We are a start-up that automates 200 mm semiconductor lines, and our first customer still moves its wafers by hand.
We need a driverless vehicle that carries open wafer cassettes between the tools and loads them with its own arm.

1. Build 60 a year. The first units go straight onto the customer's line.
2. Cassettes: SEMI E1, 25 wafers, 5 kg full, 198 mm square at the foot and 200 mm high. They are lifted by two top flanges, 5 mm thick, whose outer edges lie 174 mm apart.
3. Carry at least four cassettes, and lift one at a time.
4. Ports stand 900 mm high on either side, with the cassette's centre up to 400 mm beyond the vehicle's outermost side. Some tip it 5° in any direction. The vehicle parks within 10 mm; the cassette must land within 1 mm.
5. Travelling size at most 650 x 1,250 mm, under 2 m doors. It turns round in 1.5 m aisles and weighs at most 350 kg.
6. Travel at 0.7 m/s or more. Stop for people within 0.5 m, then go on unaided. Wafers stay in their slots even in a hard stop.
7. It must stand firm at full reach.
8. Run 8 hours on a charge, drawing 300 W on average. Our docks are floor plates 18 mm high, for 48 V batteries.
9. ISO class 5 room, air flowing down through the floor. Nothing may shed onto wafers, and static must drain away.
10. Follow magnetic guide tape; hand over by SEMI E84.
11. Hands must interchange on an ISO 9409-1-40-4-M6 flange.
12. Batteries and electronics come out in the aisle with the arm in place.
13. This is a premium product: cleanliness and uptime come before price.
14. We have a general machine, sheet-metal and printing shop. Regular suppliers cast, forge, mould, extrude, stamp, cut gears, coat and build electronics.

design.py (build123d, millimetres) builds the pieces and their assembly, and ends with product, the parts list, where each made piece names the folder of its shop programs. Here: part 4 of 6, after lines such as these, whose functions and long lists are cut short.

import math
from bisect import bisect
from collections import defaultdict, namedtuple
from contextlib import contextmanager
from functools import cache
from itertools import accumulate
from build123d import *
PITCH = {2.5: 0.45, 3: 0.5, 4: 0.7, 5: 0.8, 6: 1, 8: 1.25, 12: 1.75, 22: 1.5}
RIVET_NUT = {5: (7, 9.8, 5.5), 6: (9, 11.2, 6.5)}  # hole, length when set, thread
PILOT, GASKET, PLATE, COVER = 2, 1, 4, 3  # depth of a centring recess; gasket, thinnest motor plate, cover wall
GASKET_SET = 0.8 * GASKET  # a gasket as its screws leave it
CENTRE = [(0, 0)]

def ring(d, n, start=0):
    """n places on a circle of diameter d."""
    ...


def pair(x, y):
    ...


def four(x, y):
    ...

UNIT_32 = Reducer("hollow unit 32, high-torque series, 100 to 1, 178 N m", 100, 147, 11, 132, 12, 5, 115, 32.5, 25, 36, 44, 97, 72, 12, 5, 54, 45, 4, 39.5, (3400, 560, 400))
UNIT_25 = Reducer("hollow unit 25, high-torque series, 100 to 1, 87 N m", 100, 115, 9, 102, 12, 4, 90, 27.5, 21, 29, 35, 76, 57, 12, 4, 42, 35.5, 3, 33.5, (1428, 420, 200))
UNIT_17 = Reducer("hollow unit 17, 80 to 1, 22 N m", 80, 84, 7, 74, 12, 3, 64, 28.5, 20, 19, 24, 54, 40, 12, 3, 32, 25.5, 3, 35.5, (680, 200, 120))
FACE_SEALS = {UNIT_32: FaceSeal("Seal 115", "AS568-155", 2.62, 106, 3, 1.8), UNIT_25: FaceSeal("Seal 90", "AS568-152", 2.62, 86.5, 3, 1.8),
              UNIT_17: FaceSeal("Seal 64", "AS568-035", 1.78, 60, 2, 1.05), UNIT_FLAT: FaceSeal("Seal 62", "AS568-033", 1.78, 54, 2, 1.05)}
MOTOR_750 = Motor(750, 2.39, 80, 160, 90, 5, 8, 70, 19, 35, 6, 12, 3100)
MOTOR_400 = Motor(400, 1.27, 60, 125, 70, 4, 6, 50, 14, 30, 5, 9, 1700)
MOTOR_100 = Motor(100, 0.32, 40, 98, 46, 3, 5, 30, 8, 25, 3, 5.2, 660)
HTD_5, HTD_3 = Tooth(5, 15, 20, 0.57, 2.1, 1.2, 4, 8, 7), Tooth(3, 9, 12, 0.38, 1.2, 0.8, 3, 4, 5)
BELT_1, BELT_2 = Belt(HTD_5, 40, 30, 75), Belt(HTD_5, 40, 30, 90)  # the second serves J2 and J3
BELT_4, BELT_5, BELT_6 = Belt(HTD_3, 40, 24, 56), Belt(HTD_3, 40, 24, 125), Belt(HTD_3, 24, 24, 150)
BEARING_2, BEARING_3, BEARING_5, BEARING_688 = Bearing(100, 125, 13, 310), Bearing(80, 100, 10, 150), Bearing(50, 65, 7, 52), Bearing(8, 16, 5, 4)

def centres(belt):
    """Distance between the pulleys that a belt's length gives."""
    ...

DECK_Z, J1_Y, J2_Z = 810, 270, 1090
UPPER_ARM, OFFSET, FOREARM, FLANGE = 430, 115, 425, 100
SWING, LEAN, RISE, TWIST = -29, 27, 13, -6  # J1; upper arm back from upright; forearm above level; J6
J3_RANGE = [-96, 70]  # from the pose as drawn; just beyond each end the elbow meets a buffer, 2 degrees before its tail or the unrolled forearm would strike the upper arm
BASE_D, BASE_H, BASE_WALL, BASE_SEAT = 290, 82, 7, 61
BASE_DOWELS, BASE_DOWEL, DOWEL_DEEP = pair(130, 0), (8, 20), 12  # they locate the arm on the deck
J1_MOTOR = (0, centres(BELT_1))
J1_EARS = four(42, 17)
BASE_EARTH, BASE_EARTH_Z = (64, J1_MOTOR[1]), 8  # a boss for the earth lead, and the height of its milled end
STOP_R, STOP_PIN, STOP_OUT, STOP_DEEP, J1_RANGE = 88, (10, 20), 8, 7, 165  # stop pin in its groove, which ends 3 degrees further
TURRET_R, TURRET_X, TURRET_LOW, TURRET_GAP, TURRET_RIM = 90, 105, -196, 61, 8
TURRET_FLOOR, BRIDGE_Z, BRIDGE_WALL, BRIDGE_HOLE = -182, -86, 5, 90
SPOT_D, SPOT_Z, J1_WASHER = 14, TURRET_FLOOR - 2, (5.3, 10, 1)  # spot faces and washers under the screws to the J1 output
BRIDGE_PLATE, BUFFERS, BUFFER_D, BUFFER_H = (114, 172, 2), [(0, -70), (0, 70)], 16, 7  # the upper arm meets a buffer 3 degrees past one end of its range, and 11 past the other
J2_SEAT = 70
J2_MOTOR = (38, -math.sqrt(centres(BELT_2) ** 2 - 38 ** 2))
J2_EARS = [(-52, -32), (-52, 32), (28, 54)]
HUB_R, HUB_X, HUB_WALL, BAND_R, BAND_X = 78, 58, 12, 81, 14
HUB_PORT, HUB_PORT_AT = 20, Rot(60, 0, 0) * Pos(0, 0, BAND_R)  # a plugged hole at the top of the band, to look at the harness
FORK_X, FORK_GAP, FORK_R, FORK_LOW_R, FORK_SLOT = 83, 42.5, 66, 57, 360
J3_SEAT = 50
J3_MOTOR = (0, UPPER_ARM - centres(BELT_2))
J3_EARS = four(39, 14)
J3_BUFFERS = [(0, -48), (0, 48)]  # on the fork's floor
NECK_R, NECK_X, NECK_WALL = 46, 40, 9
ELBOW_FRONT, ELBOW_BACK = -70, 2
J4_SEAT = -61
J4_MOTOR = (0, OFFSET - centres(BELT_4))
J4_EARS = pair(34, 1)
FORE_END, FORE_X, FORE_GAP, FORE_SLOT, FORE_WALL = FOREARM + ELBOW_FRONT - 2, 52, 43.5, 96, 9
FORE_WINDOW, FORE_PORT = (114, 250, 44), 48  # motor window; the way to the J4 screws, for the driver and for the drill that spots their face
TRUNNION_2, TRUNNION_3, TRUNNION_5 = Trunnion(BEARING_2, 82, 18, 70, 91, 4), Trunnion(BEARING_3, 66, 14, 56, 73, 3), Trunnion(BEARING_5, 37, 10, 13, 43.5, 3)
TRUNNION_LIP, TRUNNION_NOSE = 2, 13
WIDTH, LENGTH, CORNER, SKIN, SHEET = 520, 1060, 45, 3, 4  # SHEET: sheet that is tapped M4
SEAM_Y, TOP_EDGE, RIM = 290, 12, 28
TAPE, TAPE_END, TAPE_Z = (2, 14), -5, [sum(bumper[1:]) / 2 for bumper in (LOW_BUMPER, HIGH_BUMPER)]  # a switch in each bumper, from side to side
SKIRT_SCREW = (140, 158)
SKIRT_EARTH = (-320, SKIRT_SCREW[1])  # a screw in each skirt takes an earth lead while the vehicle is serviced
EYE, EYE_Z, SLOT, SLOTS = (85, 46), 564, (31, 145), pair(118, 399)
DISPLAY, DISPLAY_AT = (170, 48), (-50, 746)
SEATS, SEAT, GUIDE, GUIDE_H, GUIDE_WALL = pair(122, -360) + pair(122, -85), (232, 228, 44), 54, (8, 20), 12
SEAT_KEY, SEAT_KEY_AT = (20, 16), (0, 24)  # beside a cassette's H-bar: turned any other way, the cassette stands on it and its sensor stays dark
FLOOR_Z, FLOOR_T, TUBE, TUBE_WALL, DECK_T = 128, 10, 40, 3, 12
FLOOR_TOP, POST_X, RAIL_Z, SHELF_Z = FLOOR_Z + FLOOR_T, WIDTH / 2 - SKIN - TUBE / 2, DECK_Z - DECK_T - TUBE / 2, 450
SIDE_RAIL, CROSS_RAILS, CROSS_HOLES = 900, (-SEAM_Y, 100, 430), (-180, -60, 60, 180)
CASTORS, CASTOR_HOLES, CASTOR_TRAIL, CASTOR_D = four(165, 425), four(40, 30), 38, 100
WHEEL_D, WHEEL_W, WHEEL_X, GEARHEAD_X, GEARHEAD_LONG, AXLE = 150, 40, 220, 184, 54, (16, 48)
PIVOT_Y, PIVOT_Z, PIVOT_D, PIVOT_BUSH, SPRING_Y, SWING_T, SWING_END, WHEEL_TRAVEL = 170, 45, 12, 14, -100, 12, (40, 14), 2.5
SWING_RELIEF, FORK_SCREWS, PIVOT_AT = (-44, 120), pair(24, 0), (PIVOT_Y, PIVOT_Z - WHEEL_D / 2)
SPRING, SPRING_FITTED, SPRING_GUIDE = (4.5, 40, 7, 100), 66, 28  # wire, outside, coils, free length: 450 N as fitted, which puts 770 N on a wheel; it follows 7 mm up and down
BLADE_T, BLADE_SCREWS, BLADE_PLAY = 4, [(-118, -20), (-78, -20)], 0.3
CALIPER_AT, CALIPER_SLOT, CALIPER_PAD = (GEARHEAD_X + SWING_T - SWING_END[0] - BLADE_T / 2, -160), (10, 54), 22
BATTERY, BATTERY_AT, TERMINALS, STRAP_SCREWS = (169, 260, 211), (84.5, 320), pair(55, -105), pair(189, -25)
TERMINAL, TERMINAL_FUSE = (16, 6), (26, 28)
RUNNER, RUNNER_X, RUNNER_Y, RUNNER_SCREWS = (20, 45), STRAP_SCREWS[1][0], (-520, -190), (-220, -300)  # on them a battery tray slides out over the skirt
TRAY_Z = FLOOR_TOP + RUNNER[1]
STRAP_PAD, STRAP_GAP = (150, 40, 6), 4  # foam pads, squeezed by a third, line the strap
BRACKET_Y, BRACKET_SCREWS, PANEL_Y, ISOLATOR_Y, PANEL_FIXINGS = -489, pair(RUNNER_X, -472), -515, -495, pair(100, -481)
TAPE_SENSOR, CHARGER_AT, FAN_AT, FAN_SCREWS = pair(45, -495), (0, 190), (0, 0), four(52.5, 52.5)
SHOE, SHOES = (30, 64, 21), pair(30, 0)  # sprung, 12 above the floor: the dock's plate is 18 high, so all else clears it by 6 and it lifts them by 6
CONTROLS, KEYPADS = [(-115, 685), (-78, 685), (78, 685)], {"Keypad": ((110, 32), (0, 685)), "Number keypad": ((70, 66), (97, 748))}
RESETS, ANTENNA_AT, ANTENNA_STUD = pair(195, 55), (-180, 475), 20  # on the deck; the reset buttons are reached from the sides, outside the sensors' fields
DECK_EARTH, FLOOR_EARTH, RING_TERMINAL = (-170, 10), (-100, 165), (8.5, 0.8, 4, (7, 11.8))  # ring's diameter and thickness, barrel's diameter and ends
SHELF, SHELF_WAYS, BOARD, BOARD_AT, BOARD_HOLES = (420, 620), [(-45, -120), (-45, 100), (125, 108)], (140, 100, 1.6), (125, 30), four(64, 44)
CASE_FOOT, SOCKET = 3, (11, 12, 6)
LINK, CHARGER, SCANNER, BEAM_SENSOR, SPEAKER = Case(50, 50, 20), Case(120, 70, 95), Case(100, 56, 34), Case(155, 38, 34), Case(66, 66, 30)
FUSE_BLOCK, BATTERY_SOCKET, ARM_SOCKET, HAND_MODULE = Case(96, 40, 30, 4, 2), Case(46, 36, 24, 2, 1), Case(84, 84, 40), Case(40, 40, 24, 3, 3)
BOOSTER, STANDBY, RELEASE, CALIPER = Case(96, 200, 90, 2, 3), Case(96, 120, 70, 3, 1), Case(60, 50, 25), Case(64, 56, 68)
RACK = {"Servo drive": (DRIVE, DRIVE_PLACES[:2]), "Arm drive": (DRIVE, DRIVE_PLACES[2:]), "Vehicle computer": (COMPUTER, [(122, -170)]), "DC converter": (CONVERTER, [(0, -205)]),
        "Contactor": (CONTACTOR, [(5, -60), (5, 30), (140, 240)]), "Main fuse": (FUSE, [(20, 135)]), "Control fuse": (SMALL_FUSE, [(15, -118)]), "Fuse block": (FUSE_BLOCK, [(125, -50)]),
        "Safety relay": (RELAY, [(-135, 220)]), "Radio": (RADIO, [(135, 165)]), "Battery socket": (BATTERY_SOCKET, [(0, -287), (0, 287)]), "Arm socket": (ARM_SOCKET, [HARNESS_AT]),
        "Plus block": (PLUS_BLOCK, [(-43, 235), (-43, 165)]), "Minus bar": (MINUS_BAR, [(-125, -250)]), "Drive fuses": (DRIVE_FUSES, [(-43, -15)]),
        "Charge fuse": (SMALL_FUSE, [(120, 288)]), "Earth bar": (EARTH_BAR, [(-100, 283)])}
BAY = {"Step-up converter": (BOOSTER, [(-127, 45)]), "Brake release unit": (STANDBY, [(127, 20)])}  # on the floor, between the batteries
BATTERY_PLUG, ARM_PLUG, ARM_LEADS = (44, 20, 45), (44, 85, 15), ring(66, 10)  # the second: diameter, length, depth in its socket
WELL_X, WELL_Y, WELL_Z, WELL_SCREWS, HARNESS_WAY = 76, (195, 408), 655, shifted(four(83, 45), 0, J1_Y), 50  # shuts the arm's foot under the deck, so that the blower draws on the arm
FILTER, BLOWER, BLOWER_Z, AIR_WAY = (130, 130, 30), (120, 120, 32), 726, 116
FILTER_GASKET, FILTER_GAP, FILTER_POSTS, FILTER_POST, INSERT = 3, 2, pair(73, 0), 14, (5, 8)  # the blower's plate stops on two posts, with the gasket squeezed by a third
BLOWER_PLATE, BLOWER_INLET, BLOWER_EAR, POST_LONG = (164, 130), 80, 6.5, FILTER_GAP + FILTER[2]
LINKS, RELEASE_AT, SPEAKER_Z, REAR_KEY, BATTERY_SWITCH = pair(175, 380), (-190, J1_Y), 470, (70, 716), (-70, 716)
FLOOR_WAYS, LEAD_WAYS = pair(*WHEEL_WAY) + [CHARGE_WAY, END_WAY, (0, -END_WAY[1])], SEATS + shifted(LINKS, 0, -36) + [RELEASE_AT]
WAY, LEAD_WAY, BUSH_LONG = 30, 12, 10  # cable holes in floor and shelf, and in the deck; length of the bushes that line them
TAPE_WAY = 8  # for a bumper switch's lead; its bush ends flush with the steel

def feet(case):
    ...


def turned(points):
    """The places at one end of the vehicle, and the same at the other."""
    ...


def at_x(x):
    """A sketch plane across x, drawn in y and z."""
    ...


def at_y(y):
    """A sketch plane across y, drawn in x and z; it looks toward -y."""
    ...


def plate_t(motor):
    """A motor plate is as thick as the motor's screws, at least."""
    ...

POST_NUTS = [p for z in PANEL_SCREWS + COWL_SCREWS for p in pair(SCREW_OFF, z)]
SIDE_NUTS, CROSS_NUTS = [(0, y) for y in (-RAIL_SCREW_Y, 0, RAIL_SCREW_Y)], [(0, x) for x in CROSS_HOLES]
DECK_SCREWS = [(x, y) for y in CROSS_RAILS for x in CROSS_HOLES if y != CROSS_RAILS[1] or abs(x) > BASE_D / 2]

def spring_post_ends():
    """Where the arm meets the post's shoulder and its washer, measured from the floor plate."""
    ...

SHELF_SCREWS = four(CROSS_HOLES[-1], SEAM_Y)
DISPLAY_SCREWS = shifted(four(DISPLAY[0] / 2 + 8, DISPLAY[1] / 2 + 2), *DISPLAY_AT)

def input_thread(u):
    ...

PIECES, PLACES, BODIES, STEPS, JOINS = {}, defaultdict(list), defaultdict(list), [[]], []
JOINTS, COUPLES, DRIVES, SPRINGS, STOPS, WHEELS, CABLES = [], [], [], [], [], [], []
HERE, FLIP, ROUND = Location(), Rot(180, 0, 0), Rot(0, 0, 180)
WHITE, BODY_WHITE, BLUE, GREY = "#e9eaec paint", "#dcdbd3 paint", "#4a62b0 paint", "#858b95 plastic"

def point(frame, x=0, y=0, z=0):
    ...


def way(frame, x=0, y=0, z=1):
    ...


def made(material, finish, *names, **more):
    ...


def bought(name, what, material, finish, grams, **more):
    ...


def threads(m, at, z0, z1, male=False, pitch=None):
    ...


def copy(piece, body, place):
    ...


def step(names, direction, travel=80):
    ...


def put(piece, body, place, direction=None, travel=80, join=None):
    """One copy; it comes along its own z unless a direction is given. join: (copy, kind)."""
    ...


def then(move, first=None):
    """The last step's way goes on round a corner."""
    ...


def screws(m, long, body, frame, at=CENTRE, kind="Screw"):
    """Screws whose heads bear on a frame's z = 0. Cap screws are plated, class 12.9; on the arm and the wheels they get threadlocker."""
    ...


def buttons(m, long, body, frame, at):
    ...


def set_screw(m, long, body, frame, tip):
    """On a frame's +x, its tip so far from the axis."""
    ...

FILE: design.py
def standoffs(m, long, stud, body, frame, at):
    name = bought(f"Standoff M{m}x{long}", f"hexagon standoff, male and female, M{m} x {long}", "stainless steel", "stainless steel", round(long * m * m / 52, 1),
                  threads=threads(m, CENTRE, 0, -stud, True) + threads(m, CENTRE, long, long - min(long - 2, 12)))
    step([copy(name, body, frame * Pos(u, v)) for u, v in at], way(frame), stud + 3)


def inserts(name, carrier, kind, frame, at):
    """Rivet nuts or bushes, which go into a fixed piece against a frame's z."""
    names = [copy(name, G, frame * Pos(u, v)) for u, v in at]
    step(names, way(frame), 15)
    JOINS.extend([insert, carrier, kind] for insert in names)


def fit_rivet_nuts(m, carrier, place, at):
    _, long, thread = RIVET_NUT[m]
    name = bought(f"Rivet nut M{m}", f"blind rivet nut M{m}, small countersunk head, sheet 0.5-3, steel", "zinc steel", "zinc steel", {5: 1.6, 6: 3.4}[m], threads=threads(m, CENTRE, thread - long, -long))
    inserts(name, carrier, "crimp", place * right(TUBE / 2), at)


def fit_bushes(hole, carrier, frame, at):
    inserts(bought(f"Cable bush {hole}", f"push-in rubber cable bush for a {hole} mm hole", "rubber", "black rubber", round(hole / 10, 1)), carrier, "press", frame, at)


def fit_earth(frame, long=8):
    """A ring terminal under a screw of its own, on a face that is kept bare."""
    put(bought("Ring terminal", "uninsulated crimp ring terminal M4, 0.5-2.5 mm2", "copper, tinned", "tin", 0.7), G, frame, travel=10)
    screws(4, long, G, frame * Pos(0, 0, RING_TERMINAL[1]))


def fit_plug(name, hole, body, frame, link, travel):
    put(bought(name, f"push-in blanking plug for a {hole} mm hole", "silicone", "#c9ccd2 rubber", round(hole / 6)), body, frame, travel=travel, join=(link, "press"))


@contextmanager
def aside(name, direction, travel=150):
    """A group that is built on the bench and then put in."""
    STEPS.append([])
    yield
    group = STEPS.pop()
    STEPS[-1] += [{"group": name, "steps": group}, {"put": ["@" + name], "from": direction, "travel": travel}]


def hinge(name, on, moves, frame, axis, span=None):
    JOINTS.append({"name": name, "type": "hinge", "on": on, "moves": moves, "at": point(frame), "axis": axis, **({"range": span} if span else {})})


made("aluminium A356", WHITE, "Arm base", "Upper arm", "Elbow", "Forearm")
made("aluminium A356", BLUE, "Turret", "Wrist")
made("PA12", WHITE, "Shoulder cover", "Forearm cover", "Tail cover", "Hand cover", "Hand belly")
made("PA12", BLUE, "Elbow cover")
made("ABS", "#dcdbd3 plastic", "Right cowl", "Left cowl")
made("PA12", "white plastic", "Arm well", "Cable duct")
made("resin", "#9a9478 plastic", "Right lens", "Left lens")
made("rubber", "#c9ccd2 rubber", "Shoulder gasket", "Elbow gasket", "Forearm gasket", "Tail gasket")
made("foam", GREY, "Lower bumper", "Upper bumper", "Valance")
made("stainless steel 304", "stainless steel", "J1 motor plate", "J2 motor plate", "J3 motor plate", "J4 motor plate", "Wrist motor plate", "Bridge plate", "Battery tray", "Battery strap", "Lock blade")
made("stainless steel 303", "stainless steel", "Cross shaft", "Bevel stub", "Tool flange", "Pivot pin", "Spring post", "Pinion")
made("spring steel", "zinc steel", "Wheel spring")
made("aluminium 6061-T6", "aluminium", "Shoulder trunnion", "Elbow trunnion", "Wrist trunnion", "Hand head", "Hand deck", "Finger slide", "Finger", "Swing arm", "Left swing arm", "Pivot fork", "Deck", "Guard spacer")
made("aluminium 6061-T6", BODY_WHITE, "Front strip", "Side strip")
made("aluminium 6061-T6", BLUE, "Wrist nose")
made("aluminium 6061-T6", "dark grey paint", "J1 sleeve", "J4 sleeve", "J5 sleeve", "J6 sleeve")
made("acetal (POM)", "black plastic", "Rack", "Battery runner")
made("acetal (POM)", "black plastic", "Jaw", "Seat guide", "Seat key")  # what touches a cassette is of the static-dissipative grade, 1e6 to 1e9 ohm, and is earthed
made("mild steel S235", BLUE, "Floor plate", "Skirt", "Bumper rail", "End rib", "Side rib", "Post", "Jack post", "Side rail", "Cross rail")
made("aluminium 5052-H32", BODY_WHITE, "End panel", "Side panel", "Upper side panel", "Seat", "Front door", "Rear door")
made("aluminium 5052-H32", "aluminium", "Shelf", "Sensor bracket", "Wheel box", "Blower plate")
made("aluminium 5052-H32", "black paint", "Control panel", "Isolator panel")
made("PC", "clear", "Front guard", "Side guard")  # sheet with a static-dissipative coat, 1e6 to 1e8 ohm, which drains through its clamp
made("FR4", "green", "IO board")

UP, DOWN, G = [0, 0, 1], [0, 0, -1], "chassis"
ENDS = (HERE, ROUND)  # front and rear, or right and left
BASE = Pos(0, J1_Y, DECK_Z)
TURRET = Pos(0, J1_Y, J2_Z) * Rot(0, 0, SWING)
UPPER = TURRET * Rot(-LEAN, 0, 0)
ELBOW = UPPER * Pos(0, 0, UPPER_ARM) * Rot(LEAN - RISE, 0, 0)
FORE = ELBOW * Pos(0, -FOREARM, OFFSET)
WRIST = FORE  # the hand stands square to the forearm
HAND = WRIST * Pos(0, 0, -FLANGE) * Rot(0, 0, TWIST)
FLOOR_TAG, DECK_TAG, BASE_TAG = Pos(*FLOOR_EARTH, FLOOR_TOP), Pos(*DECK_EARTH, DECK_Z - DECK_T) * FLIP, BASE * Pos(*BASE_EARTH, BASE_EARTH_Z) * ROUND * FLIP
SEAT_TAGS = [Pos(*at, DECK_Z + SEAT[2] - SHEET) * Pos(*SEAT_KEY_AT) * FLIP for at in SEATS]


def right(x):
    """A frame on a right side face, z outward, drawn in y and z."""
    return at_x(x).location


def left(x):
    """The same on a left side face; y stays, z is turned over."""
    return Rot(0, 180, 0) * right(x)


def front(y):
    return at_y(y).location


def over(points):
    """The same places in a frame that is flipped."""
    return [(x, -y) for x, y in points]


def dowels(size, body, frame, at, carrier):
    """Pressed into a piece; their outer ends lie on a frame's z = 0."""
    name = "Dowel {}x{}".format(*size)
    PIECES[name] = {"bought": "ISO2338 {}x{}".format(*size)}
    step(names := [copy(name, body, frame * Pos(u, v, -size[1])) for u, v in at], way(frame), size[1] + 3)
    JOINS.extend([pin, carrier, "press"] for pin in names)


def fit_chassis():
    floor, nuts = put("Floor plate", G, HERE), []

    def member(name, place, travel, m, at, *welded_to):
        nuts.append((m, tube_copy := put(name, G, place, UP, travel), place, at))
        JOINS.extend([tube_copy, other, "weld"] for other in welded_to)
        return tube_copy

    posts = [[member("Post", end * Pos(POST_X, y, 0), 50, 5, POST_NUTS, floor) for y in (-SEAM_Y, SEAM_Y)] for end in ENDS]
    for spot in four(POST_X, SEAM_Y):
        put("Jack post", G, Pos(*spot), DOWN, 50, (floor, "weld"))
    for k, y in enumerate((-SEAM_Y, SEAM_Y)):
        member("Cross rail", Pos(0, y, SHELF_Z - TUBE / 2) * Rot(0, -90, 0), 400, 6, CROSS_NUTS[::3], posts[0][k], posts[1][1 - k])
    sides = [member("Side rail", end * Pos(POST_X, 0, RAIL_Z) * Rot(90, 0, 0), 80, 5, SIDE_NUTS, *two) for end, two in zip(ENDS, posts)]
    for y in CROSS_RAILS:
        member("Cross rail", Pos(0, y, RAIL_Z) * Rot(0, -90, 0), 80, 6, [p for p in CROSS_NUTS if (p[1], y) in DECK_SCREWS], *sides)
    wraps, ribs = [], [put("Side rib", G, end, way(end, 1, 0, 0)) for end in ENDS]
    JOINS.extend([rib, post, "weld"] for rib, two in zip(ribs, posts) for post in two)
    for k, end in enumerate(ENDS):
        ahead, two = way(end, 0, -1, 0), (posts[0][k], posts[1][1 - k])
        rib = put("End rib", G, end, ahead, 300)
        wraps.append([put("Skirt", G, end, ahead, 600, (floor, "weld")), rail := put("Bumper rail", G, end, ahead, 600)])
        JOINS.extend([[rib, post, "weld"] for post in two] + [[rail, other, "weld"] for other in (*two, rib, *ribs)])
    for row in nuts:  # after welding and coating
        fit_rivet_nuts(*row)
    fit_bushes(WAY, floor, Pos(0, 0, FLOOR_Z) * Rot(0, 180, 0), [(-x, y) for x, y in FLOOR_WAYS])
    for end, carriers in zip(ENDS, wraps):
        screws(5, 12, G, end * left(WIDTH / 2), over([SKIRT_EARTH]))
        for carrier, z in zip(carriers, TAPE_Z):
            fit_bushes(TAPE_WAY, carrier, end * Pos(0, SKIN - LENGTH / 2, z) * Rot(-90, 0, 0), CENTRE)
    return wraps


def fit_running_gear():
    what = "cleanroom swivel castor with conductive tyre 100 x 32, plate 100 x 85, 150 kg"
    for part, material, finish, grams in (("plate", "zinc steel", "zinc steel", 295), ("fork", "zinc steel", "zinc steel", 304), ("wheel", "rubber", "grey", 198)):
        bought(f"Castor {part}", what, material, finish, grams)
    for k, (x, y) in enumerate(CASTORS, 1):
        top, axle = Pos(x, y, FLOOR_Z), Pos(x, y + CASTOR_TRAIL, CASTOR_D / 2) * Rot(0, 90, 0)
        step([copy("Castor plate", G, top), copy("Castor fork", f"castor {k}", top), tyre := copy("Castor wheel", f"castor wheel {k}", axle)], DOWN, 140)
        screws(8, 12, G, top * Pos(0, 0, -3) * FLIP, CASTOR_HOLES)
        hinge(f"castor swivel {k}", G, f"castor {k}", top, UP)
        hinge(f"castor wheel {k}", f"castor {k}", f"castor wheel {k}", axle, [1, 0, 0])
        WHEELS.append([f"castor wheel {k}", tyre])
    what = "servo gear motor 400 W 48 V with planetary gearbox 25 to 1, 24 V brake and encoder, 28 N m"
    bought("Wheel motor", what, "steel and aluminium", "black paint", 2900, threads=threads(5, ring(MOTOR_400.pcd, 4, 45), 0, -10))
    bought("Wheel shaft", what, "steel C45", "steel", 150, threads=threads(6, CENTRE, AXLE[1], AXLE[1] - 14))
    bought("Drive wheel", "drive wheel 150 x 40, conductive polyurethane on cast iron, keyed bore 16", "cast iron", "grey", 2100)
    bought("Pivot bush", "sintered bush 12 x 14 x 20", "sintered bronze", "bronze", 5.5)
    bought("End washer", "large washer 6.4 x 22 x 2", "stainless steel", "stainless steel", 5)
    bought("Stop washer", "large washer 6.4 x 18 x 1.6", "stainless steel", "stainless steel", 3)
    bought("Caliper", "spring-applied floating caliper brake for a 4 mm blade, holds 600 N, released by 24 V 12 W", "steel", "black paint", 1300)
    middle, half = SWING_T - SWING_END[0] / 2, SWING_END[0] / 2 + 13.2
    for side, sign, piece in (("right", 1, "Swing arm"), ("left", -1, "Left swing arm")):
        arm = Pos(sign * GEARHEAD_X, 0, WHEEL_D / 2)
        face, swing, wheel = arm * Rot(0, 90 * sign, 0), f"{side} swing arm", f"{side} wheel"
        x = sign * (GEARHEAD_X + middle)
        pivot, hang = Pos(x, PIVOT_Y, PIVOT_Z), Pos(x, SPRING_Y, FLOOR_Z)
        fit_case("Caliper", CALIPER, Pos(sign * CALIPER_AT[0], CALIPER_AT[1], FLOOR_Z) * FLIP, 10)
        post = put("Spring post", G, hang, DOWN, 120)
        screws(8, 20, G, hang * Pos(0, 0, FLOOR_T))
        foot = hang * Pos(0, 0, -SPRING_FITTED)
        spring = put("Wheel spring", G, foot, DOWN, 120)
        with aside(f"{side} drive unit", DOWN, 170):
            lever = put(piece, swing, arm)
            for turn in (90, -90):
                put("Pivot bush", swing, pivot * Rot(0, turn, 0), join=(lever, "press"))
            level, inner = Pos(0, 0, WHEEL_D / 2), BLADE_T / 2 - CALIPER_AT[0]
            put("Lock blade", swing, level * right(sign * CALIPER_AT[0] - BLADE_T / 2), [-sign, 0, 0])
            screws(6, 16, swing, level * (left if sign > 0 else right)(inner), [(y, -sign * z) for y, z in BLADE_SCREWS])
            put("Pivot fork", G, pivot)
            put("Pivot pin", G, pivot * Rot(0, -90 * sign, 0), [sign, 0, 0])
            put("Stop washer", G, pivot * Rot(0, -90 * sign, 0) * Pos(0, 0, half), travel=10)
            screws(6, 12, G, pivot * Rot(0, -90 * sign, 0) * Pos(0, 0, half + 1.6))
            step(motor := [copy("Wheel motor", swing, face), copy("Wheel shaft", wheel, face)], way(face, z=-1))
            screws(5, 20, swing, face * Pos(0, 0, SWING_T), ring(MOTOR_400.pcd, 4, 45))
            WHEELS.append([wheel, put("Drive wheel", wheel, face)])
            put("End washer", wheel, face * Pos(0, 0, AXLE[1] + 0.5), travel=10)
            screws(6, 12, wheel, face * Pos(0, 0, AXLE[1] + 2.5))
        screws(8, 25, G, Pos(x, PIVOT_Y, FLOOR_TOP), FORK_SCREWS)
        then([sign * 200, 0, 0], 80)
        under = hang * Pos(0, 0, -spring_post_ends()[1]) * FLIP
        put("Stop washer", G, under)
        screws(6, 12, G, under * Pos(0, 0, 1.6))
        hinge(swing, G, swing, pivot, [1, 0, 0], [-WHEEL_TRAVEL, 0])  # a level floor carries it at 0; over a dip it drops as far again, onto the washer
        hinge(wheel, swing, wheel, face, [1, 0, 0])
        STOPS.append({"joint": swing, "at": -WHEEL_TRAVEL, "between": [lever, post]})
        SPRINGS.append({"copy": spring, "from": [swing, point(foot)], "to": [G, point(hang)]})
        DRIVES.append({"joint": wheel, "by": motor, "rated": 25, "peak": 70, "speed": 610, "brake": True})
    for end in ENDS:
        put("Wheel box", G, end, UP, 45)
        then(way(end, 200, 0, 0))
        buttons(4, 8, G, end * right(WIDTH / 2), pair(*SKIRT_SCREW))


def fit_case(name, case, frame, long=8, body=G):
    put(name, body, frame, travel=20)
    screws(4, long, body, frame * Pos(0, 0, CASE_FOOT), feet(case))


def fit_batteries(end, side):
    """Two blocks strapped on a tray, which slides in over the skirt."""
    ahead, bay = way(end, 0, -1, 0), end * Pos(0, -BATTERY_AT[1], TRAY_Z)
    for x in (-RUNNER_X, RUNNER_X):
        put("Battery runner", G, end * Pos(x, 0, FLOOR_TOP), UP, RUNNER[1])
        then(way(end, 0, -420, 0))
        screws(6, 25, G, end * Pos(x, 0, FLOOR_Z) * FLIP, [(0, -y) for y in RUNNER_SCREWS])
    with aside(f"{side} batteries", ahead, 420):
        put("Battery tray", G, bay)
        for x in (-BATTERY_AT[0], BATTERY_AT[0]):
            battery = put("Battery", G, bay * Pos(x, 0, SKIN), travel=30)
            for u, v in TERMINALS:
                post = bay * Pos(x + u, v, SKIN + BATTERY[2])
                if min(x, u) > 0:  # the tray's plus
                    put("Terminal fuse", G, post * Pos(0, 0, TERMINAL[1]), travel=15)
                else:
                    put("Terminal boot", G, post, travel=15, join=(battery, "press"))
        with aside(f"{side} strap", UP, 250):
            strap = put("Battery strap", G, bay * Pos(0, 0, SKIN))
            for half in ENDS:
                block_at = bay * Pos(0, STRAP_SCREWS[0][1], SKIN + BATTERY[2] / 2) * half * Pos(BATTERY_AT[0], 0, 0)
                for face in (Pos(0, 0, BATTERY[2] / 2 + STRAP_GAP) * FLIP, Pos(BATTERY[0] / 2 + STRAP_GAP, 0, 0) * Rot(0, -90, 0)):
                    put("Strap pad", G, block_at * face, travel=20, join=(strap, "glue"))
    screws(6, 60, G, bay * Pos(0, 0, 2 * SKIN), STRAP_SCREWS)


PLUG_FACE = front(RACK["Battery socket"][1][0][1] - BATTERY_SOCKET.wide / 2) * Pos(0, SHELF_Z + SHEET + BATTERY_PLUG[1] / 2)


def fit_electrics():
    top = BATTERY[2] + TERMINAL[1]
    bought("Battery", "sealed lead battery 12 V 75 Ah, 260 x 169 x 211, M6 terminals", "lead and ABS", "dark grey plastic", 22000, threads=threads(6, TERMINALS, top, top - 12))
    bought("Terminal boot", "insulating boot for a 16 mm battery terminal", "rubber", "black rubber", 3)
    bought("Terminal fuse", "insulated battery terminal fuse 100 A 58 V, M6", "PBT and copper", "red plastic", 45, threads=threads(6, CENTRE, 0, -10, True))
    bought("Strap pad", "self-adhesive foam strip {} x {} x {}".format(*STRAP_PAD), "foam", "black rubber", 6)
    bought("Fan", "axial fan 120 x 120 x 25, 24 V 4 W", "PBT", "black plastic", 150)
    bought("Tape sensor", "magnetic guide tape and stop mark sensor, 24 V", "aluminium", "black paint", 120)
    for name, finish, grams in (("Charging head", "black plastic", 700), ("Charging shoe", "copper", 100)):
        bought(name, "charging collector with two sprung shoes, stroke 10, 60 V 30 A", "PA6 and copper", finish, grams)
    for name, grams in (("Battery socket", 60), ("Battery plug", 50)):
        bought(name, "keyed battery connector, plug and socket, 2 poles, 150 V 80 A, finger-safe", "PC and copper", "grey plastic", grams)
    for name, grams in (("Arm socket", 320), ("Arm plug", 200)):
        bought(name, "keyed round robot connector with bayonet, plug and socket, 60 poles, 400 V 16 A", "aluminium", "aluminium", grams)
    bought("Servo drive", "servo drive 48 V, 20 A rated, 60 A peak, with safe stops 1 and 2, safely limited speed and a 1 A brake output", "aluminium", "dark grey paint", 650)
    bought("Arm drive", "servo drive for 200 V motors, 300 V DC, 5 A rated, 15 A peak, with safe stops 1 and 2", "aluminium", "dark grey paint", 650)
    bought("Step-up converter", "isolated DC converter 48 V to 300 V, 2 kW, with earth terminal, braking resistor, and insulation monitor with trip contact", "aluminium", "aluminium", 3200)
    bought("Brake release unit", "brake release unit 24 V 2 A, eight outputs, with its own standby battery", "steel and ABS", "grey paint", 2200)
    bought("Vehicle computer", "fanless vehicle and arm controller, 24 V 40 W", "aluminium", "aluminium", 2600)
    bought("DC converter", "DC converter 48 V to 24 V, 300 W", "aluminium", "aluminium", 480)
    bought("Contactor", "DC contactor 80 V 100 A with precharge, coil 24 V", "PBT", "black plastic", 420)
    bought("Main fuse", "fuse 63 A 80 V in its holder", "PBT", "black plastic", 130)
    bought("Control fuse", "fuse 10 A 80 V in its holder", "PBT", "black plastic", 25)
    bought("Charge fuse", "fuse 25 A 80 V in its holder", "PBT", "black plastic", 25)
    bought("Drive fuses", "fused distributor 80 V, one input and three outputs with fuses of 25, 25 and 50 A", "PBT", "black plastic", 150)
    bought("Plus block", "finger-safe distribution block 125 A, three terminals to 16 mm2", "PA6 and brass", "red plastic", 70)
    bought("Minus bar", "covered busbar 150 A, six terminals to 16 mm2", "PA6 and brass", "black plastic", 140)
    bought("Earth bar", "earth bar on a bare metal foot, ten terminals to 6 mm2", "brass", "brass", 130)
    bought("Fuse block", "fuse block 32 V with seven blade fuses of 1 to 7.5 A", "PBT", "black plastic", 110)
    bought("Safety relay", "configurable two-channel safety controller 24 V, 40 inputs, 8 timed outputs, automatic or manual restart for each input", "PA6", "yellow plastic", 550)
    bought("Radio", "radio modem 2.4 GHz, 24 V 3 W, with antenna socket", "aluminium", "grey paint", 150)
    bought("Obstacle sensor", "infrared obstacle scanner 24 V, IEC 61496, two safety outputs and a warning output", "PC", "black plastic", 240)
    bought("Beam sensor", "upright photoelectric area sensor 24 V, IEC 61496, two safety outputs and a warning output", "PC", "#26262a plastic", 220)
    bought("Speaker", "housed loudspeaker 8 ohm 3 W", "ABS", "black plastic", 110)
    vent, head = Pos(*FAN_AT, FLOOR_TOP), Pos(*CHARGER_AT, FLOOR_Z) * FLIP
    put("Fan", G, vent)
    put(bought("Fan guard", "wire finger guard for a 120 fan", "stainless steel", "stainless steel", 35), G, vent * Pos(0, 0, 25))
    screws(4, 35, G, vent * Pos(0, 0, 26.5), FAN_SCREWS)
    step([copy("Charging head", G, head), *(copy("Charging shoe", G, head * Pos(*p, CHARGER.high)) for p in SHOES)], DOWN, 20)
    screws(4, 10, G, head * Pos(0, 0, CASE_FOOT), feet(CHARGER))
    for name, (case, (spot,)) in BAY.items():
        put(name, G, Pos(*spot, FLOOR_TOP), UP, 50)
        then([0, -750, 0])
        screws(4, 10, G, Pos(*spot, FLOOR_TOP + CASE_FOOT), feet(case))
    fit_earth(FLOOR_TAG)
    for end, side in zip(ENDS, ("front", "rear")):
        under = end * Pos(0, 0, FLOOR_Z) * Rot(0, 180, 0)
        standoffs(4, 80, 8, G, under, TAPE_SENSOR)
        put("Tape sensor", G, under * Pos(0, TAPE_SENSOR[0][1], 80))
        screws(4, 30, G, under * Pos(0, 0, 100), TAPE_SENSOR)
        fit_batteries(end, side)
    shelf = Pos(0, 0, SHELF_Z + SHEET)
    with aside("electronics rack", UP, 7):
        fit_bushes(WAY, put("Shelf", G, Pos(0, 0, SHELF_Z)), shelf, SHELF_WAYS)
        for name, (case, spots) in RACK.items():
            for spot in spots:
                on_rail = abs(spot[1]) > SEAM_Y - TUBE / 2  # their screws stop short of the cross rails; the battery sockets look to the ends
                fit_case(name, case, shelf * Pos(*spot) * ENDS[case is BATTERY_SOCKET and spot[1] > 0], 6 if on_rail else 8)
        standoffs(3, 10, 6, G, shelf * Pos(*BOARD_AT), BOARD_HOLES)
        put("IO board", G, shelf * Pos(*BOARD_AT, 10))
        screws(3, 6, G, shelf * Pos(*BOARD_AT, 10 + BOARD[2]), BOARD_HOLES)
    then([0, -900, 0])
    for end, side in zip(ENDS, ("front", "rear")):
        screws(6, 16, G, end * shelf, SHELF_SCREWS[:2])
        then(way(end, 0, -300, 0))
        put("Battery plug", G, end * PLUG_FACE, travel=20)
        with aside(f"{side} sensors", way(end, 0, -1, 0)):
            put("Sensor bracket", G, end)
            face = end * front(BRACKET_Y - SHEET)
            fit_case("Obstacle sensor", SCANNER, face * Pos(0, EYE_Z))
            fit_case("Speaker", SPEAKER, face * Pos(0, SPEAKER_Z))
            for spot in SLOTS:
                fit_case("Beam sensor", BEAM_SENSOR, face * Pos(*spot) * Rot(0, 0, 90))
        screws(6, 60, G, end * Pos(0, 0, TRAY_Z + SHEET), BRACKET_SCREWS)


def fit_switch(name, frame, wall=SKIN):
    bought("Switch nut", "fixing ring M22 x 1.5", "PA6", "grey plastic", 4, threads=threads(22, CENTRE, 0, 6))
    put(name, G, frame)
    put("Switch nut", G, frame * Pos(0, 0, -wall) * FLIP, travel=50)


def fit_deck():
    thread = threads(22, CENTRE, -0.5, -13, True)
    bought("Stop button", "mushroom emergency stop button for a 22.3 hole, 2 NC, 24 V", "PA6", "red plastic", 56, threads=thread)
    bought("Push button", "industrial push button 22 mm, 1 NO, 24 V", "PA6", "yellow plastic", 35, threads=thread)
    bought("Key switch", "key selector switch 22 mm, 2 NO, 60 V 6 A", "PA6", "steel", 60, threads=thread)
    bought("Display", "fluorescent text display, 20 x 2, 24 V 4 W", "glass", "#2f5a60 plastic", 210)
    bought("Reset button", "lit push button 22 mm for panels to 12 mm, 1 NO, 24 V", "PA6", "blue plastic", 40, threads=threads(22, CENTRE, -0.5, -DECK_T - 8, True))
    bought("Antenna", "screw-mount stub antenna 2.4 GHz, M12 x 1, with 1 m of coaxial lead", "ASA", "white plastic", 60, threads=threads(12, CENTRE, 0, -ANTENNA_STUD, True, 1))
    for (name, (size, _)), finish in zip(KEYPADS.items(), ("light grey plastic", "grey plastic")):
        bought(name, "self-adhesive membrane keypad {} x {}".format(*size), "PET", finish, round(size[0] * size[1] / 440))
    bought("Optical link", "optical parallel handshake sensor, SEMI E84, 24 V", "PC", "black plastic", 80)
    bought("Battery switch", "battery master switch for a 22.3 hole, 60 V 150 A, with removable key", "PA6", "red plastic", 160, threads=threads(22, CENTRE, 0, 12, True))
    bought("Release switch", "brake release station 24 V, with selector and guarded hold-to-run button", "PA6", "yellow plastic", 110)
    bought("Filter", "HEPA filter cartridge 130 x 130 x 30", "paper and aluminium", "white", 160)
    bought("Blower", "radial blower 120 x 120 x 32, 24 V 15 W, 450 Pa", "PBT", "black plastic", 260)
    bought("Filter gasket", f"self-adhesive closed-cell foam gasket for a 130 filter, {FILTER_GASKET} thick", "foam", "black rubber", 3)
    bought("Thumb screw", "knurled thumb screw M4 x 10, with collar, head 16 x 9.5", "stainless steel 303", "stainless steel", 8.5, threads=threads(4, CENTRE, 0, -10, True))
    PIECES["Insert M4"] = {"bought": f"INSERT M4x{INSERT[1]}"}
    with aside("deck", UP, 200):
        under, wall = Pos(0, 0, DECK_Z - DECK_T) * FLIP, front(WELL_Y[0]) * Pos(0, BLOWER_Z)
        fit_bushes(LEAD_WAY, deck := put("Deck", G, HERE), under, over(LEAD_WAYS))
        dowels(BASE_DOWEL, G, BASE * Pos(0, 0, BASE_DOWEL[1] / 2), BASE_DOWELS, deck)
        for spot in RESETS:
            fit_switch("Reset button", Pos(*spot, DECK_Z), DECK_T)
        put("Antenna", G, Pos(*ANTENNA_AT, DECK_Z))
        put("Panel nut", G, under * Pos(*over([ANTENNA_AT])[0]))
        fit_earth(DECK_TAG)
        with aside("arm well", DOWN):
            plate = wall * Pos(0, 0, POST_LONG)
            inserts("Insert M4", put("Arm well", G, HERE), "press", plate, FILTER_POSTS)
            with aside("filter", way(wall)):
                cartridge = put("Filter", G, wall * Pos(0, 0, FILTER_GAP))
                put("Filter gasket", G, wall * Pos(0, 0, FILTER_GAP) * FLIP, join=(cartridge, "glue"))
            with aside("blower", way(wall)):
                put("Blower plate", G, plate)
                put("Blower", G, plate * Pos(0, 0, SHEET))
                screws(4, 10, G, plate * Pos(0, 0, SHEET + BLOWER_EAR), FAN_SCREWS)
            step([copy("Thumb screw", G, plate * Pos(*p, SHEET)) for p in FILTER_POSTS], way(wall), 13)
        screws(4, 12, G, under * Pos(0, 0, PLATE), over(WELL_SCREWS))
    buttons(6, 25, G, Pos(0, 0, DECK_Z), DECK_SCREWS)
    with aside("control panel", [0, -1, 0]):
        panel = put("Control panel", G, HERE)
        back = front(PANEL_Y + SKIN)
        put("Display", G, back * Pos(*DISPLAY_AT), [0, 1, 0])
        screws(3, 8, G, Pos(0, PANEL_Y + SKIN + 4, 0) * Rot(-90, 0, 0), [(x, -z) for x, z in DISPLAY_SCREWS])
        for name, spot in zip(("Push button", "Push button", "Key switch"), CONTROLS):
            fit_switch(name, front(PANEL_Y) * Pos(*spot))
        for name, (_, spot) in KEYPADS.items():
            put(name, G, front(PANEL_Y) * Pos(*spot), join=(panel, "glue"))
    with aside("isolator panel", [0, 1, 0]):
        put("Isolator panel", G, ROUND)
        face = ROUND * front(ISOLATOR_Y)
        fit_switch("Key switch", face * Pos(*REAR_KEY))
        put("Battery switch", G, face * Pos(*BATTERY_SWITCH), way(face, z=-1), 40)
        put("Switch nut", G, face * Pos(*BATTERY_SWITCH), travel=40)
    buttons(3, 16, G, Pos(0, 0, DECK_Z), turned(PANEL_FIXINGS))
    for spot in LINKS:  # one for the ports on each side
        fit_case("Optical link", LINK, Pos(*spot, DECK_Z))
    fit_case("Release switch", RELEASE, Pos(*RELEASE_AT, DECK_Z) * Rot(0, 0, 90))


def reducer_parts(u):
    """The names of a reducer's housing, output and input."""
    what, size = f"strain wave reducer, {u.name}", u.name.split(",")[0].replace("hollow unit ", "")
    more = ({}, {"threads": threads(u.out_m, ring(u.out_pcd, u.out_n), u.out, u.out - 2 * u.out_m)}, {"threads": threads(u.in_m, ring(u.in_pcd, 6), -u.low, input_thread(u) - u.low)})
    return [bought(f"Reducer {size} {part}", what, "alloy steel", "steel", grams, **extra) for part, grams, extra in zip(("housing", "output", "input"), u.grams, more)]


def belt_frame(u, frame, motor, belt):
    """Origin in the middle of a reducer's pulley, z away from the reducer, x toward the motor."""
    p = (frame.inverse() * motor).position
    return frame * Rot(0, 0, math.degrees(math.atan2(p.Y, p.X))) * Pos(0, 0, PILOT - u.low - belt.tooth.wide / 2) * FLIP


def fit_reducer(joint, u, on, moves, frame, output, run, belt, pulley_screw, direction):
    """A reducer with its pulley; frame and output place its fixed and its turning part."""
    parts, shaft = reducer_parts(u), f"{joint} input"
    pulley = bought(f"{joint} pulley" if u is not UNIT_32 else "Large pulley", f"timing pulley HTD {belt.tooth.pitch}M, {belt.driven} teeth, bore {u.bore}", "aluminium", "aluminium", 20 if belt.tooth is HTD_3 else 110)
    with aside(f"{joint} reducer", direction):
        step(names := [copy(parts[0], on, frame), copy(parts[1], moves, output), copy(parts[2], shaft, run * FLIP * Pos(0, 0, u.low + belt.tooth.wide / 2 - PILOT))], UP)
        wheel = put(pulley, shaft, run)
        screws(u.in_m, pulley_screw, shaft, run * Pos(0, 0, belt.tooth.wide / 2 - belt.tooth.sink), ring(u.in_pcd, 6))
    COUPLES.append({"follows": shaft, "drive": joint, "ratio": -u.ratio, "between": [names[2], names[1]], "unit": True})
    return wheel


def set_thread(belt, motor):
    """The thread of a small pulley's set screw."""
    m = belt.tooth.set_m
    return {"male": False, "d": m, "pitch": PITCH[m], "from": [motor.shaft / 2, 0, 0], "to": [belt.driver * belt.tooth.pitch / math.tau - 1, 0, 0]}

def fit_motor(joint, on, motor, frame, plate, ears, m, behind, run, belt, wheel, drive, turn=0):
    """Motor, plate and pulley. The endless belt is hung on the flanged pulley wheel and slides endways onto the motor's; the plate is then drawn back in its slots.
    behind: the plate is screwed on from the motor's side and hides the pulley, so the belt goes in first and the pulley enters it."""
    what = f"servo motor {motor.watts} W 200 V, {motor.torque} N m, with 24 V brake and absolute encoder"
    case = bought(f"Motor {motor.watts} W case", what, "steel and aluminium", "black paint", motor.grams - 4 * motor.shaft)
    shaft = bought(f"Motor {motor.watts} W shaft", what, "steel C45", "steel", round(0.35 * motor.shaft ** 2))
    tooth, rotor = belt.tooth, f"{joint} motor"
    pulley = bought(f"Motor pulley bore {motor.shaft}", f"timing pulley HTD {tooth.pitch}M, {belt.driver} teeth, bore {motor.shaft}, keyway, no flanges", "aluminium", "aluminium", 10 if tooth is HTD_3 else 70, threads=[set_thread(belt, motor)])
    spot = run * Pos(centres(belt), 0, 0) * Rot(0, 0, (turn * belt.driven + 180 * (belt.teeth % 2)) / belt.driver)
    if behind and way(run) != way(frame):
        spot *= FLIP
    long = belt.teeth * tooth.pitch
    loop = copy(bought(f"Belt {tooth.pitch}M {long}", f"timing belt round-tooth {tooth.pitch} mm, {tooth.belt} wide, endless, {long} long", "rubber", "black rubber", round(long * tooth.belt * tooth.pitch / 1500, 1), flexible=True), on, run)
    laid = [{"put": [loop], "in_place": "wound"}]
    STEPS[-1] += laid * behind
    with aside(f"{joint} motor", way(frame, z=-1 if behind else 1), 200):
        put(plate, on, frame)
        step(unit := [copy(case, on, frame), copy(shaft, rotor, spot * Pos(0, 0, (spot.inverse() * frame).position.Z))], way(frame, z=-1))
        screws(motor.m, {3: 8, 4: 10, 5: 14}[motor.m], on, frame * Pos(0, 0, -motor.ear) * FLIP, ring(motor.pcd, 4, 45))
        small = put(pulley, rotor, spot)
        set_screw(tooth.set_m, tooth.set_long, rotor, spot, motor.key_top)
    screws(m, 10 if m == 3 else 12, on, frame * (FLIP if behind else Pos(0, 0, plate_t(motor))), [(u, -v if behind else v) for u, v in ears])
    STEPS[-1] += laid * (not behind)
    COUPLES.append({"follows": rotor, "drive": drive, "between": [small, wheel], "belt": loop})
    return unit, spot


def axis(joint, on, moves, frame, direction, span, motor, rated, peak, speed, input_on=None, **more):
    """A driven axis with its reducer's input and its motor's rotor."""
    unit, spot = motor
    hinge(joint, on, moves, frame, direction, span)
    hinge(f"{joint} input", on, f"{joint} input", frame, direction)
    hinge(f"{joint} motor", input_on or on, f"{joint} motor", spot, way(spot))
    DRIVES.append({"joint": joint, "by": unit, "rated": rated, "peak": peak, "speed": speed, "brake": True, **more})


def fit_link(name, place, u, face, direction, travel):
    """A link with the seal that runs on its reducer's housing; face: a frame on its output face, z outward."""
    s, body = FACE_SEALS[u], name.lower()
    seal = bought(s.name, f"X-ring {s.size}, cord {s.cord}, low-friction fluororubber", "rubber FKM", "black rubber", round(s.mean * s.cord ** 2 / 220, 1))
    with aside(body, direction, travel):
        link = put(name, body, place)
        put(seal, body, face * Pos(0, 0, -s.deep), travel=20)  # stretched by about 2%, and shut in by the reducer
        if name == "Turret":
            put("Stop pin", body, place * Pos(STOP_R, 0, TURRET_LOW - STOP_OUT), DOWN, 20, (link, "press"))
    return link


def bearing_rings(b, fixed, turning, place):
    what = f"sealed ball bearing {b.bore} x {b.od} x {b.wide}" + (", clearance C3" if b is BEARING_688 else "")
    return [copy(bought(f"Bearing {b.bore} {part} ring", what, "bearing steel", "ground steel", b.grams / 2), body, place) for part, body in (("outer", fixed), ("inner", turning))]


def fit_trunnion(name, t, on, moves, frame, cheek, long, inside=None):
    with aside(name.lower(), way(frame)):
        pin = put(name, moves, frame)
        step(rings := bearing_rings(t.bearing, on, moves, frame * Pos(0, 0, t.long - t.bearing.wide)), way(frame, z=-1))
        result = inside(pin) if inside else None
    JOINS.extend([[rings[1], pin, "press"], [rings[0], cheek, "glue"]])
    screws(t.m, long, moves, frame * Pos(0, 0, t.long + TRUNNION_LIP), ring(t.pcd, 6))
    return result


def fit_cover(name, body, frames, at, m):
    for frame in frames:
        put(f"{name} gasket", body, frame)
        put(f"{name} cover", body, frame * Pos(0, 0, GASKET_SET))
        screws(m, 12, body, frame * Pos(0, 0, GASKET_SET + COVER + 1), at)


INWARD = Rot(0, -90, 0)  # z toward -x


def fit_fork_joint(joint, u, on, moves, fixed, moving, x, motor, belt, lengths):
    """The driven side of a link between two cheeks; x: where the reducer's flange is screwed on."""
    frame, output = (f * Pos(x + u.flange, 0, 0) * INWARD for f in (fixed, moving))
    run = belt_frame(u, frame, motor, belt)
    wheel = fit_reducer(joint, u, on, moves, frame, output, run, belt, lengths[0], way(fixed, 1, 0, 0))
    screws(u.m, lengths[1], on, frame * FLIP, ring(u.pcd, u.n))
    return run, wheel


def fit_j1():
    u = UNIT_32
    put("Arm base", G, BASE)
    fit_earth(BASE_TAG)
    frame, motor = BASE * Pos(0, 0, BASE_SEAT), BASE * Pos(*J1_MOTOR, -PLATE)
    run = belt_frame(u, frame, motor, BELT_1)
    wheel = fit_reducer("J1", u, G, "turret", frame, frame * Rot(0, 0, SWING), run, BELT_1, 16, UP)
    screws(u.m, 20, G, frame * Pos(0, 0, u.flange), ring(u.pcd, u.n))
    drive = fit_motor("J1", G, MOTOR_400, motor, "J1 motor plate", J1_EARS, 5, True, run, BELT_1, wheel, "J1 input")
    PIECES["Stop pin"] = {"bought": "ISO2338 {}x{}".format(*STOP_PIN)}
    turret = fit_link("Turret", TURRET, u, TURRET * Pos(0, 0, TURRET_LOW) * FLIP, UP, 150)
    spots, places = TURRET * Pos(0, 0, SPOT_Z), ring(u.out_pcd, u.out_n)
    PIECES["Washer M5"] = {"bought": "ISO7089 M5", "finish": "steel"}  # 300 HV
    step([copy("Washer M5", "turret", spots * Pos(*p)) for p in places], UP, 300)
    screws(u.out_m, 20, "turret", spots * Pos(0, 0, J1_WASHER[2]), places)
    put("J1 sleeve", "turret", TURRET * Pos(0, 0, TURRET_FLOOR), travel=400, join=(turret, "glue"))
    bought("Stop buffer", "urethane buffer 16 x 7 with M4 stud", "rubber", "black rubber", 4, threads=threads(4, CENTRE, 0, -6, True))
    put("Bridge plate", "turret", TURRET * Pos(0, 0, BRIDGE_Z), travel=200)
    step([copy("Stop buffer", "turret", TURRET * Pos(*p, BRIDGE_Z + BRIDGE_PLATE[2])) for p in BUFFERS], UP, 200)
    axis("J1", G, "turret", BASE, UP, [-J1_RANGE - SWING, J1_RANGE - SWING], drive, 105, 320, 120)
    return turret


def fit_j2(turret):
    u, motor = UNIT_32, TURRET * right(TURRET_X) * Pos(*J2_MOTOR)
    arm = fit_link("Upper arm", UPPER, u, UPPER * right(HUB_X), UP, 200)
    fit_plug("Hub plug", HUB_PORT, "upper arm", UPPER * HUB_PORT_AT, arm, 80)
    run, wheel = fit_fork_joint("J2", u, "turret", "upper arm", TURRET, UPPER, J2_SEAT, motor, BELT_2, (16, 20))
    screws(u.out_m, 16, "upper arm", UPPER * Pos(HUB_X - HUB_WALL + 1, 0, 0) * INWARD, ring(u.out_pcd, u.out_n))
    fit_trunnion("Shoulder trunnion", TRUNNION_2, "turret", "upper arm", UPPER * Pos(-HUB_X, 0, 0) * INWARD, turret, 30)
    drive = fit_motor("J2", "turret", MOTOR_750, motor, "J2 motor plate", J2_EARS, 5, False, run, BELT_2, wheel, "J2 input")
    axis("J2", "turret", "upper arm", TURRET, way(TURRET, 1, 0, 0), [LEAN - 100, LEAN + 100], drive, 178, 220, 100)  # the drive's limit sets the peak, so that no castor lifts
    return arm


def fit_j3(arm):
    u, top, motor = UNIT_25, UPPER * Pos(0, 0, UPPER_ARM), UPPER * right(FORK_X) * Pos(*J3_MOTOR)
    step([copy("Stop buffer", "upper arm", UPPER * Pos(*p, FORK_SLOT)) for p in J3_BUFFERS], way(UPPER), 150)
    fit_link("Elbow", ELBOW, u, ELBOW * right(NECK_X), way(UPPER), 150)
    run, wheel = fit_fork_joint("J3", u, "upper arm", "elbow", top, ELBOW, J3_SEAT, motor, BELT_2, (16, 16))
    screws(u.out_m, 12, "elbow", ELBOW * Pos(NECK_X - NECK_WALL + 1, 0, 0) * INWARD, ring(u.out_pcd, u.out_n))
    fit_trunnion("Elbow trunnion", TRUNNION_3, "upper arm", "elbow", ELBOW * Pos(-NECK_X, 0, 0) * INWARD, arm, 25)
    drive = fit_motor("J3", "upper arm", MOTOR_400, motor, "J3 motor plate", J3_EARS, 4, False, run, BELT_2, wheel, "J3 input")
    axis("J3", "upper arm", "elbow", ELBOW, way(ELBOW, 1, 0, 0), J3_RANGE, drive, 87, 204, 120)


def fit_j4():
    u, back = UNIT_17, way(ELBOW, 0, 1, 0)
    frame, motor = ELBOW * front(J4_SEAT + u.flange) * Pos(0, OFFSET), ELBOW * front(ELBOW_BACK + PLATE) * Pos(*J4_MOTOR)
    run = belt_frame(u, frame, motor, BELT_4)
    wheel = fit_reducer("J4", u, "elbow", "forearm", frame, frame, run, BELT_4, 10, back)
    screws(u.m, 16, "elbow", frame * FLIP, ring(u.pcd, u.n))
    drive = fit_motor("J4", "elbow", MOTOR_100, motor, "J4 motor plate", J4_EARS, 3, True, run, BELT_4, wheel, "J4 input")
    ahead = way(FORE, 0, -1, 0)
    arm = fit_link("Forearm", FORE, u, FORE * front(FORE_END) * FLIP, ahead, 80)
    wall = FORE * front(FORE_END - FORE_WALL)
    screws(u.out_m, 12, "forearm", wall, ring(u.out_pcd, u.out_n))
    put("J4 sleeve", "forearm", wall, travel=500, join=(arm, "glue"))
    fit_plug("Forearm plug", FORE_PORT, "forearm", FORE * front(FORE_SLOT), arm, 200)
    axis("J4", "elbow", "forearm", frame, ahead, [-170, 170], drive, 22, 43, 150)
    return arm


CROSS_TURN = -90
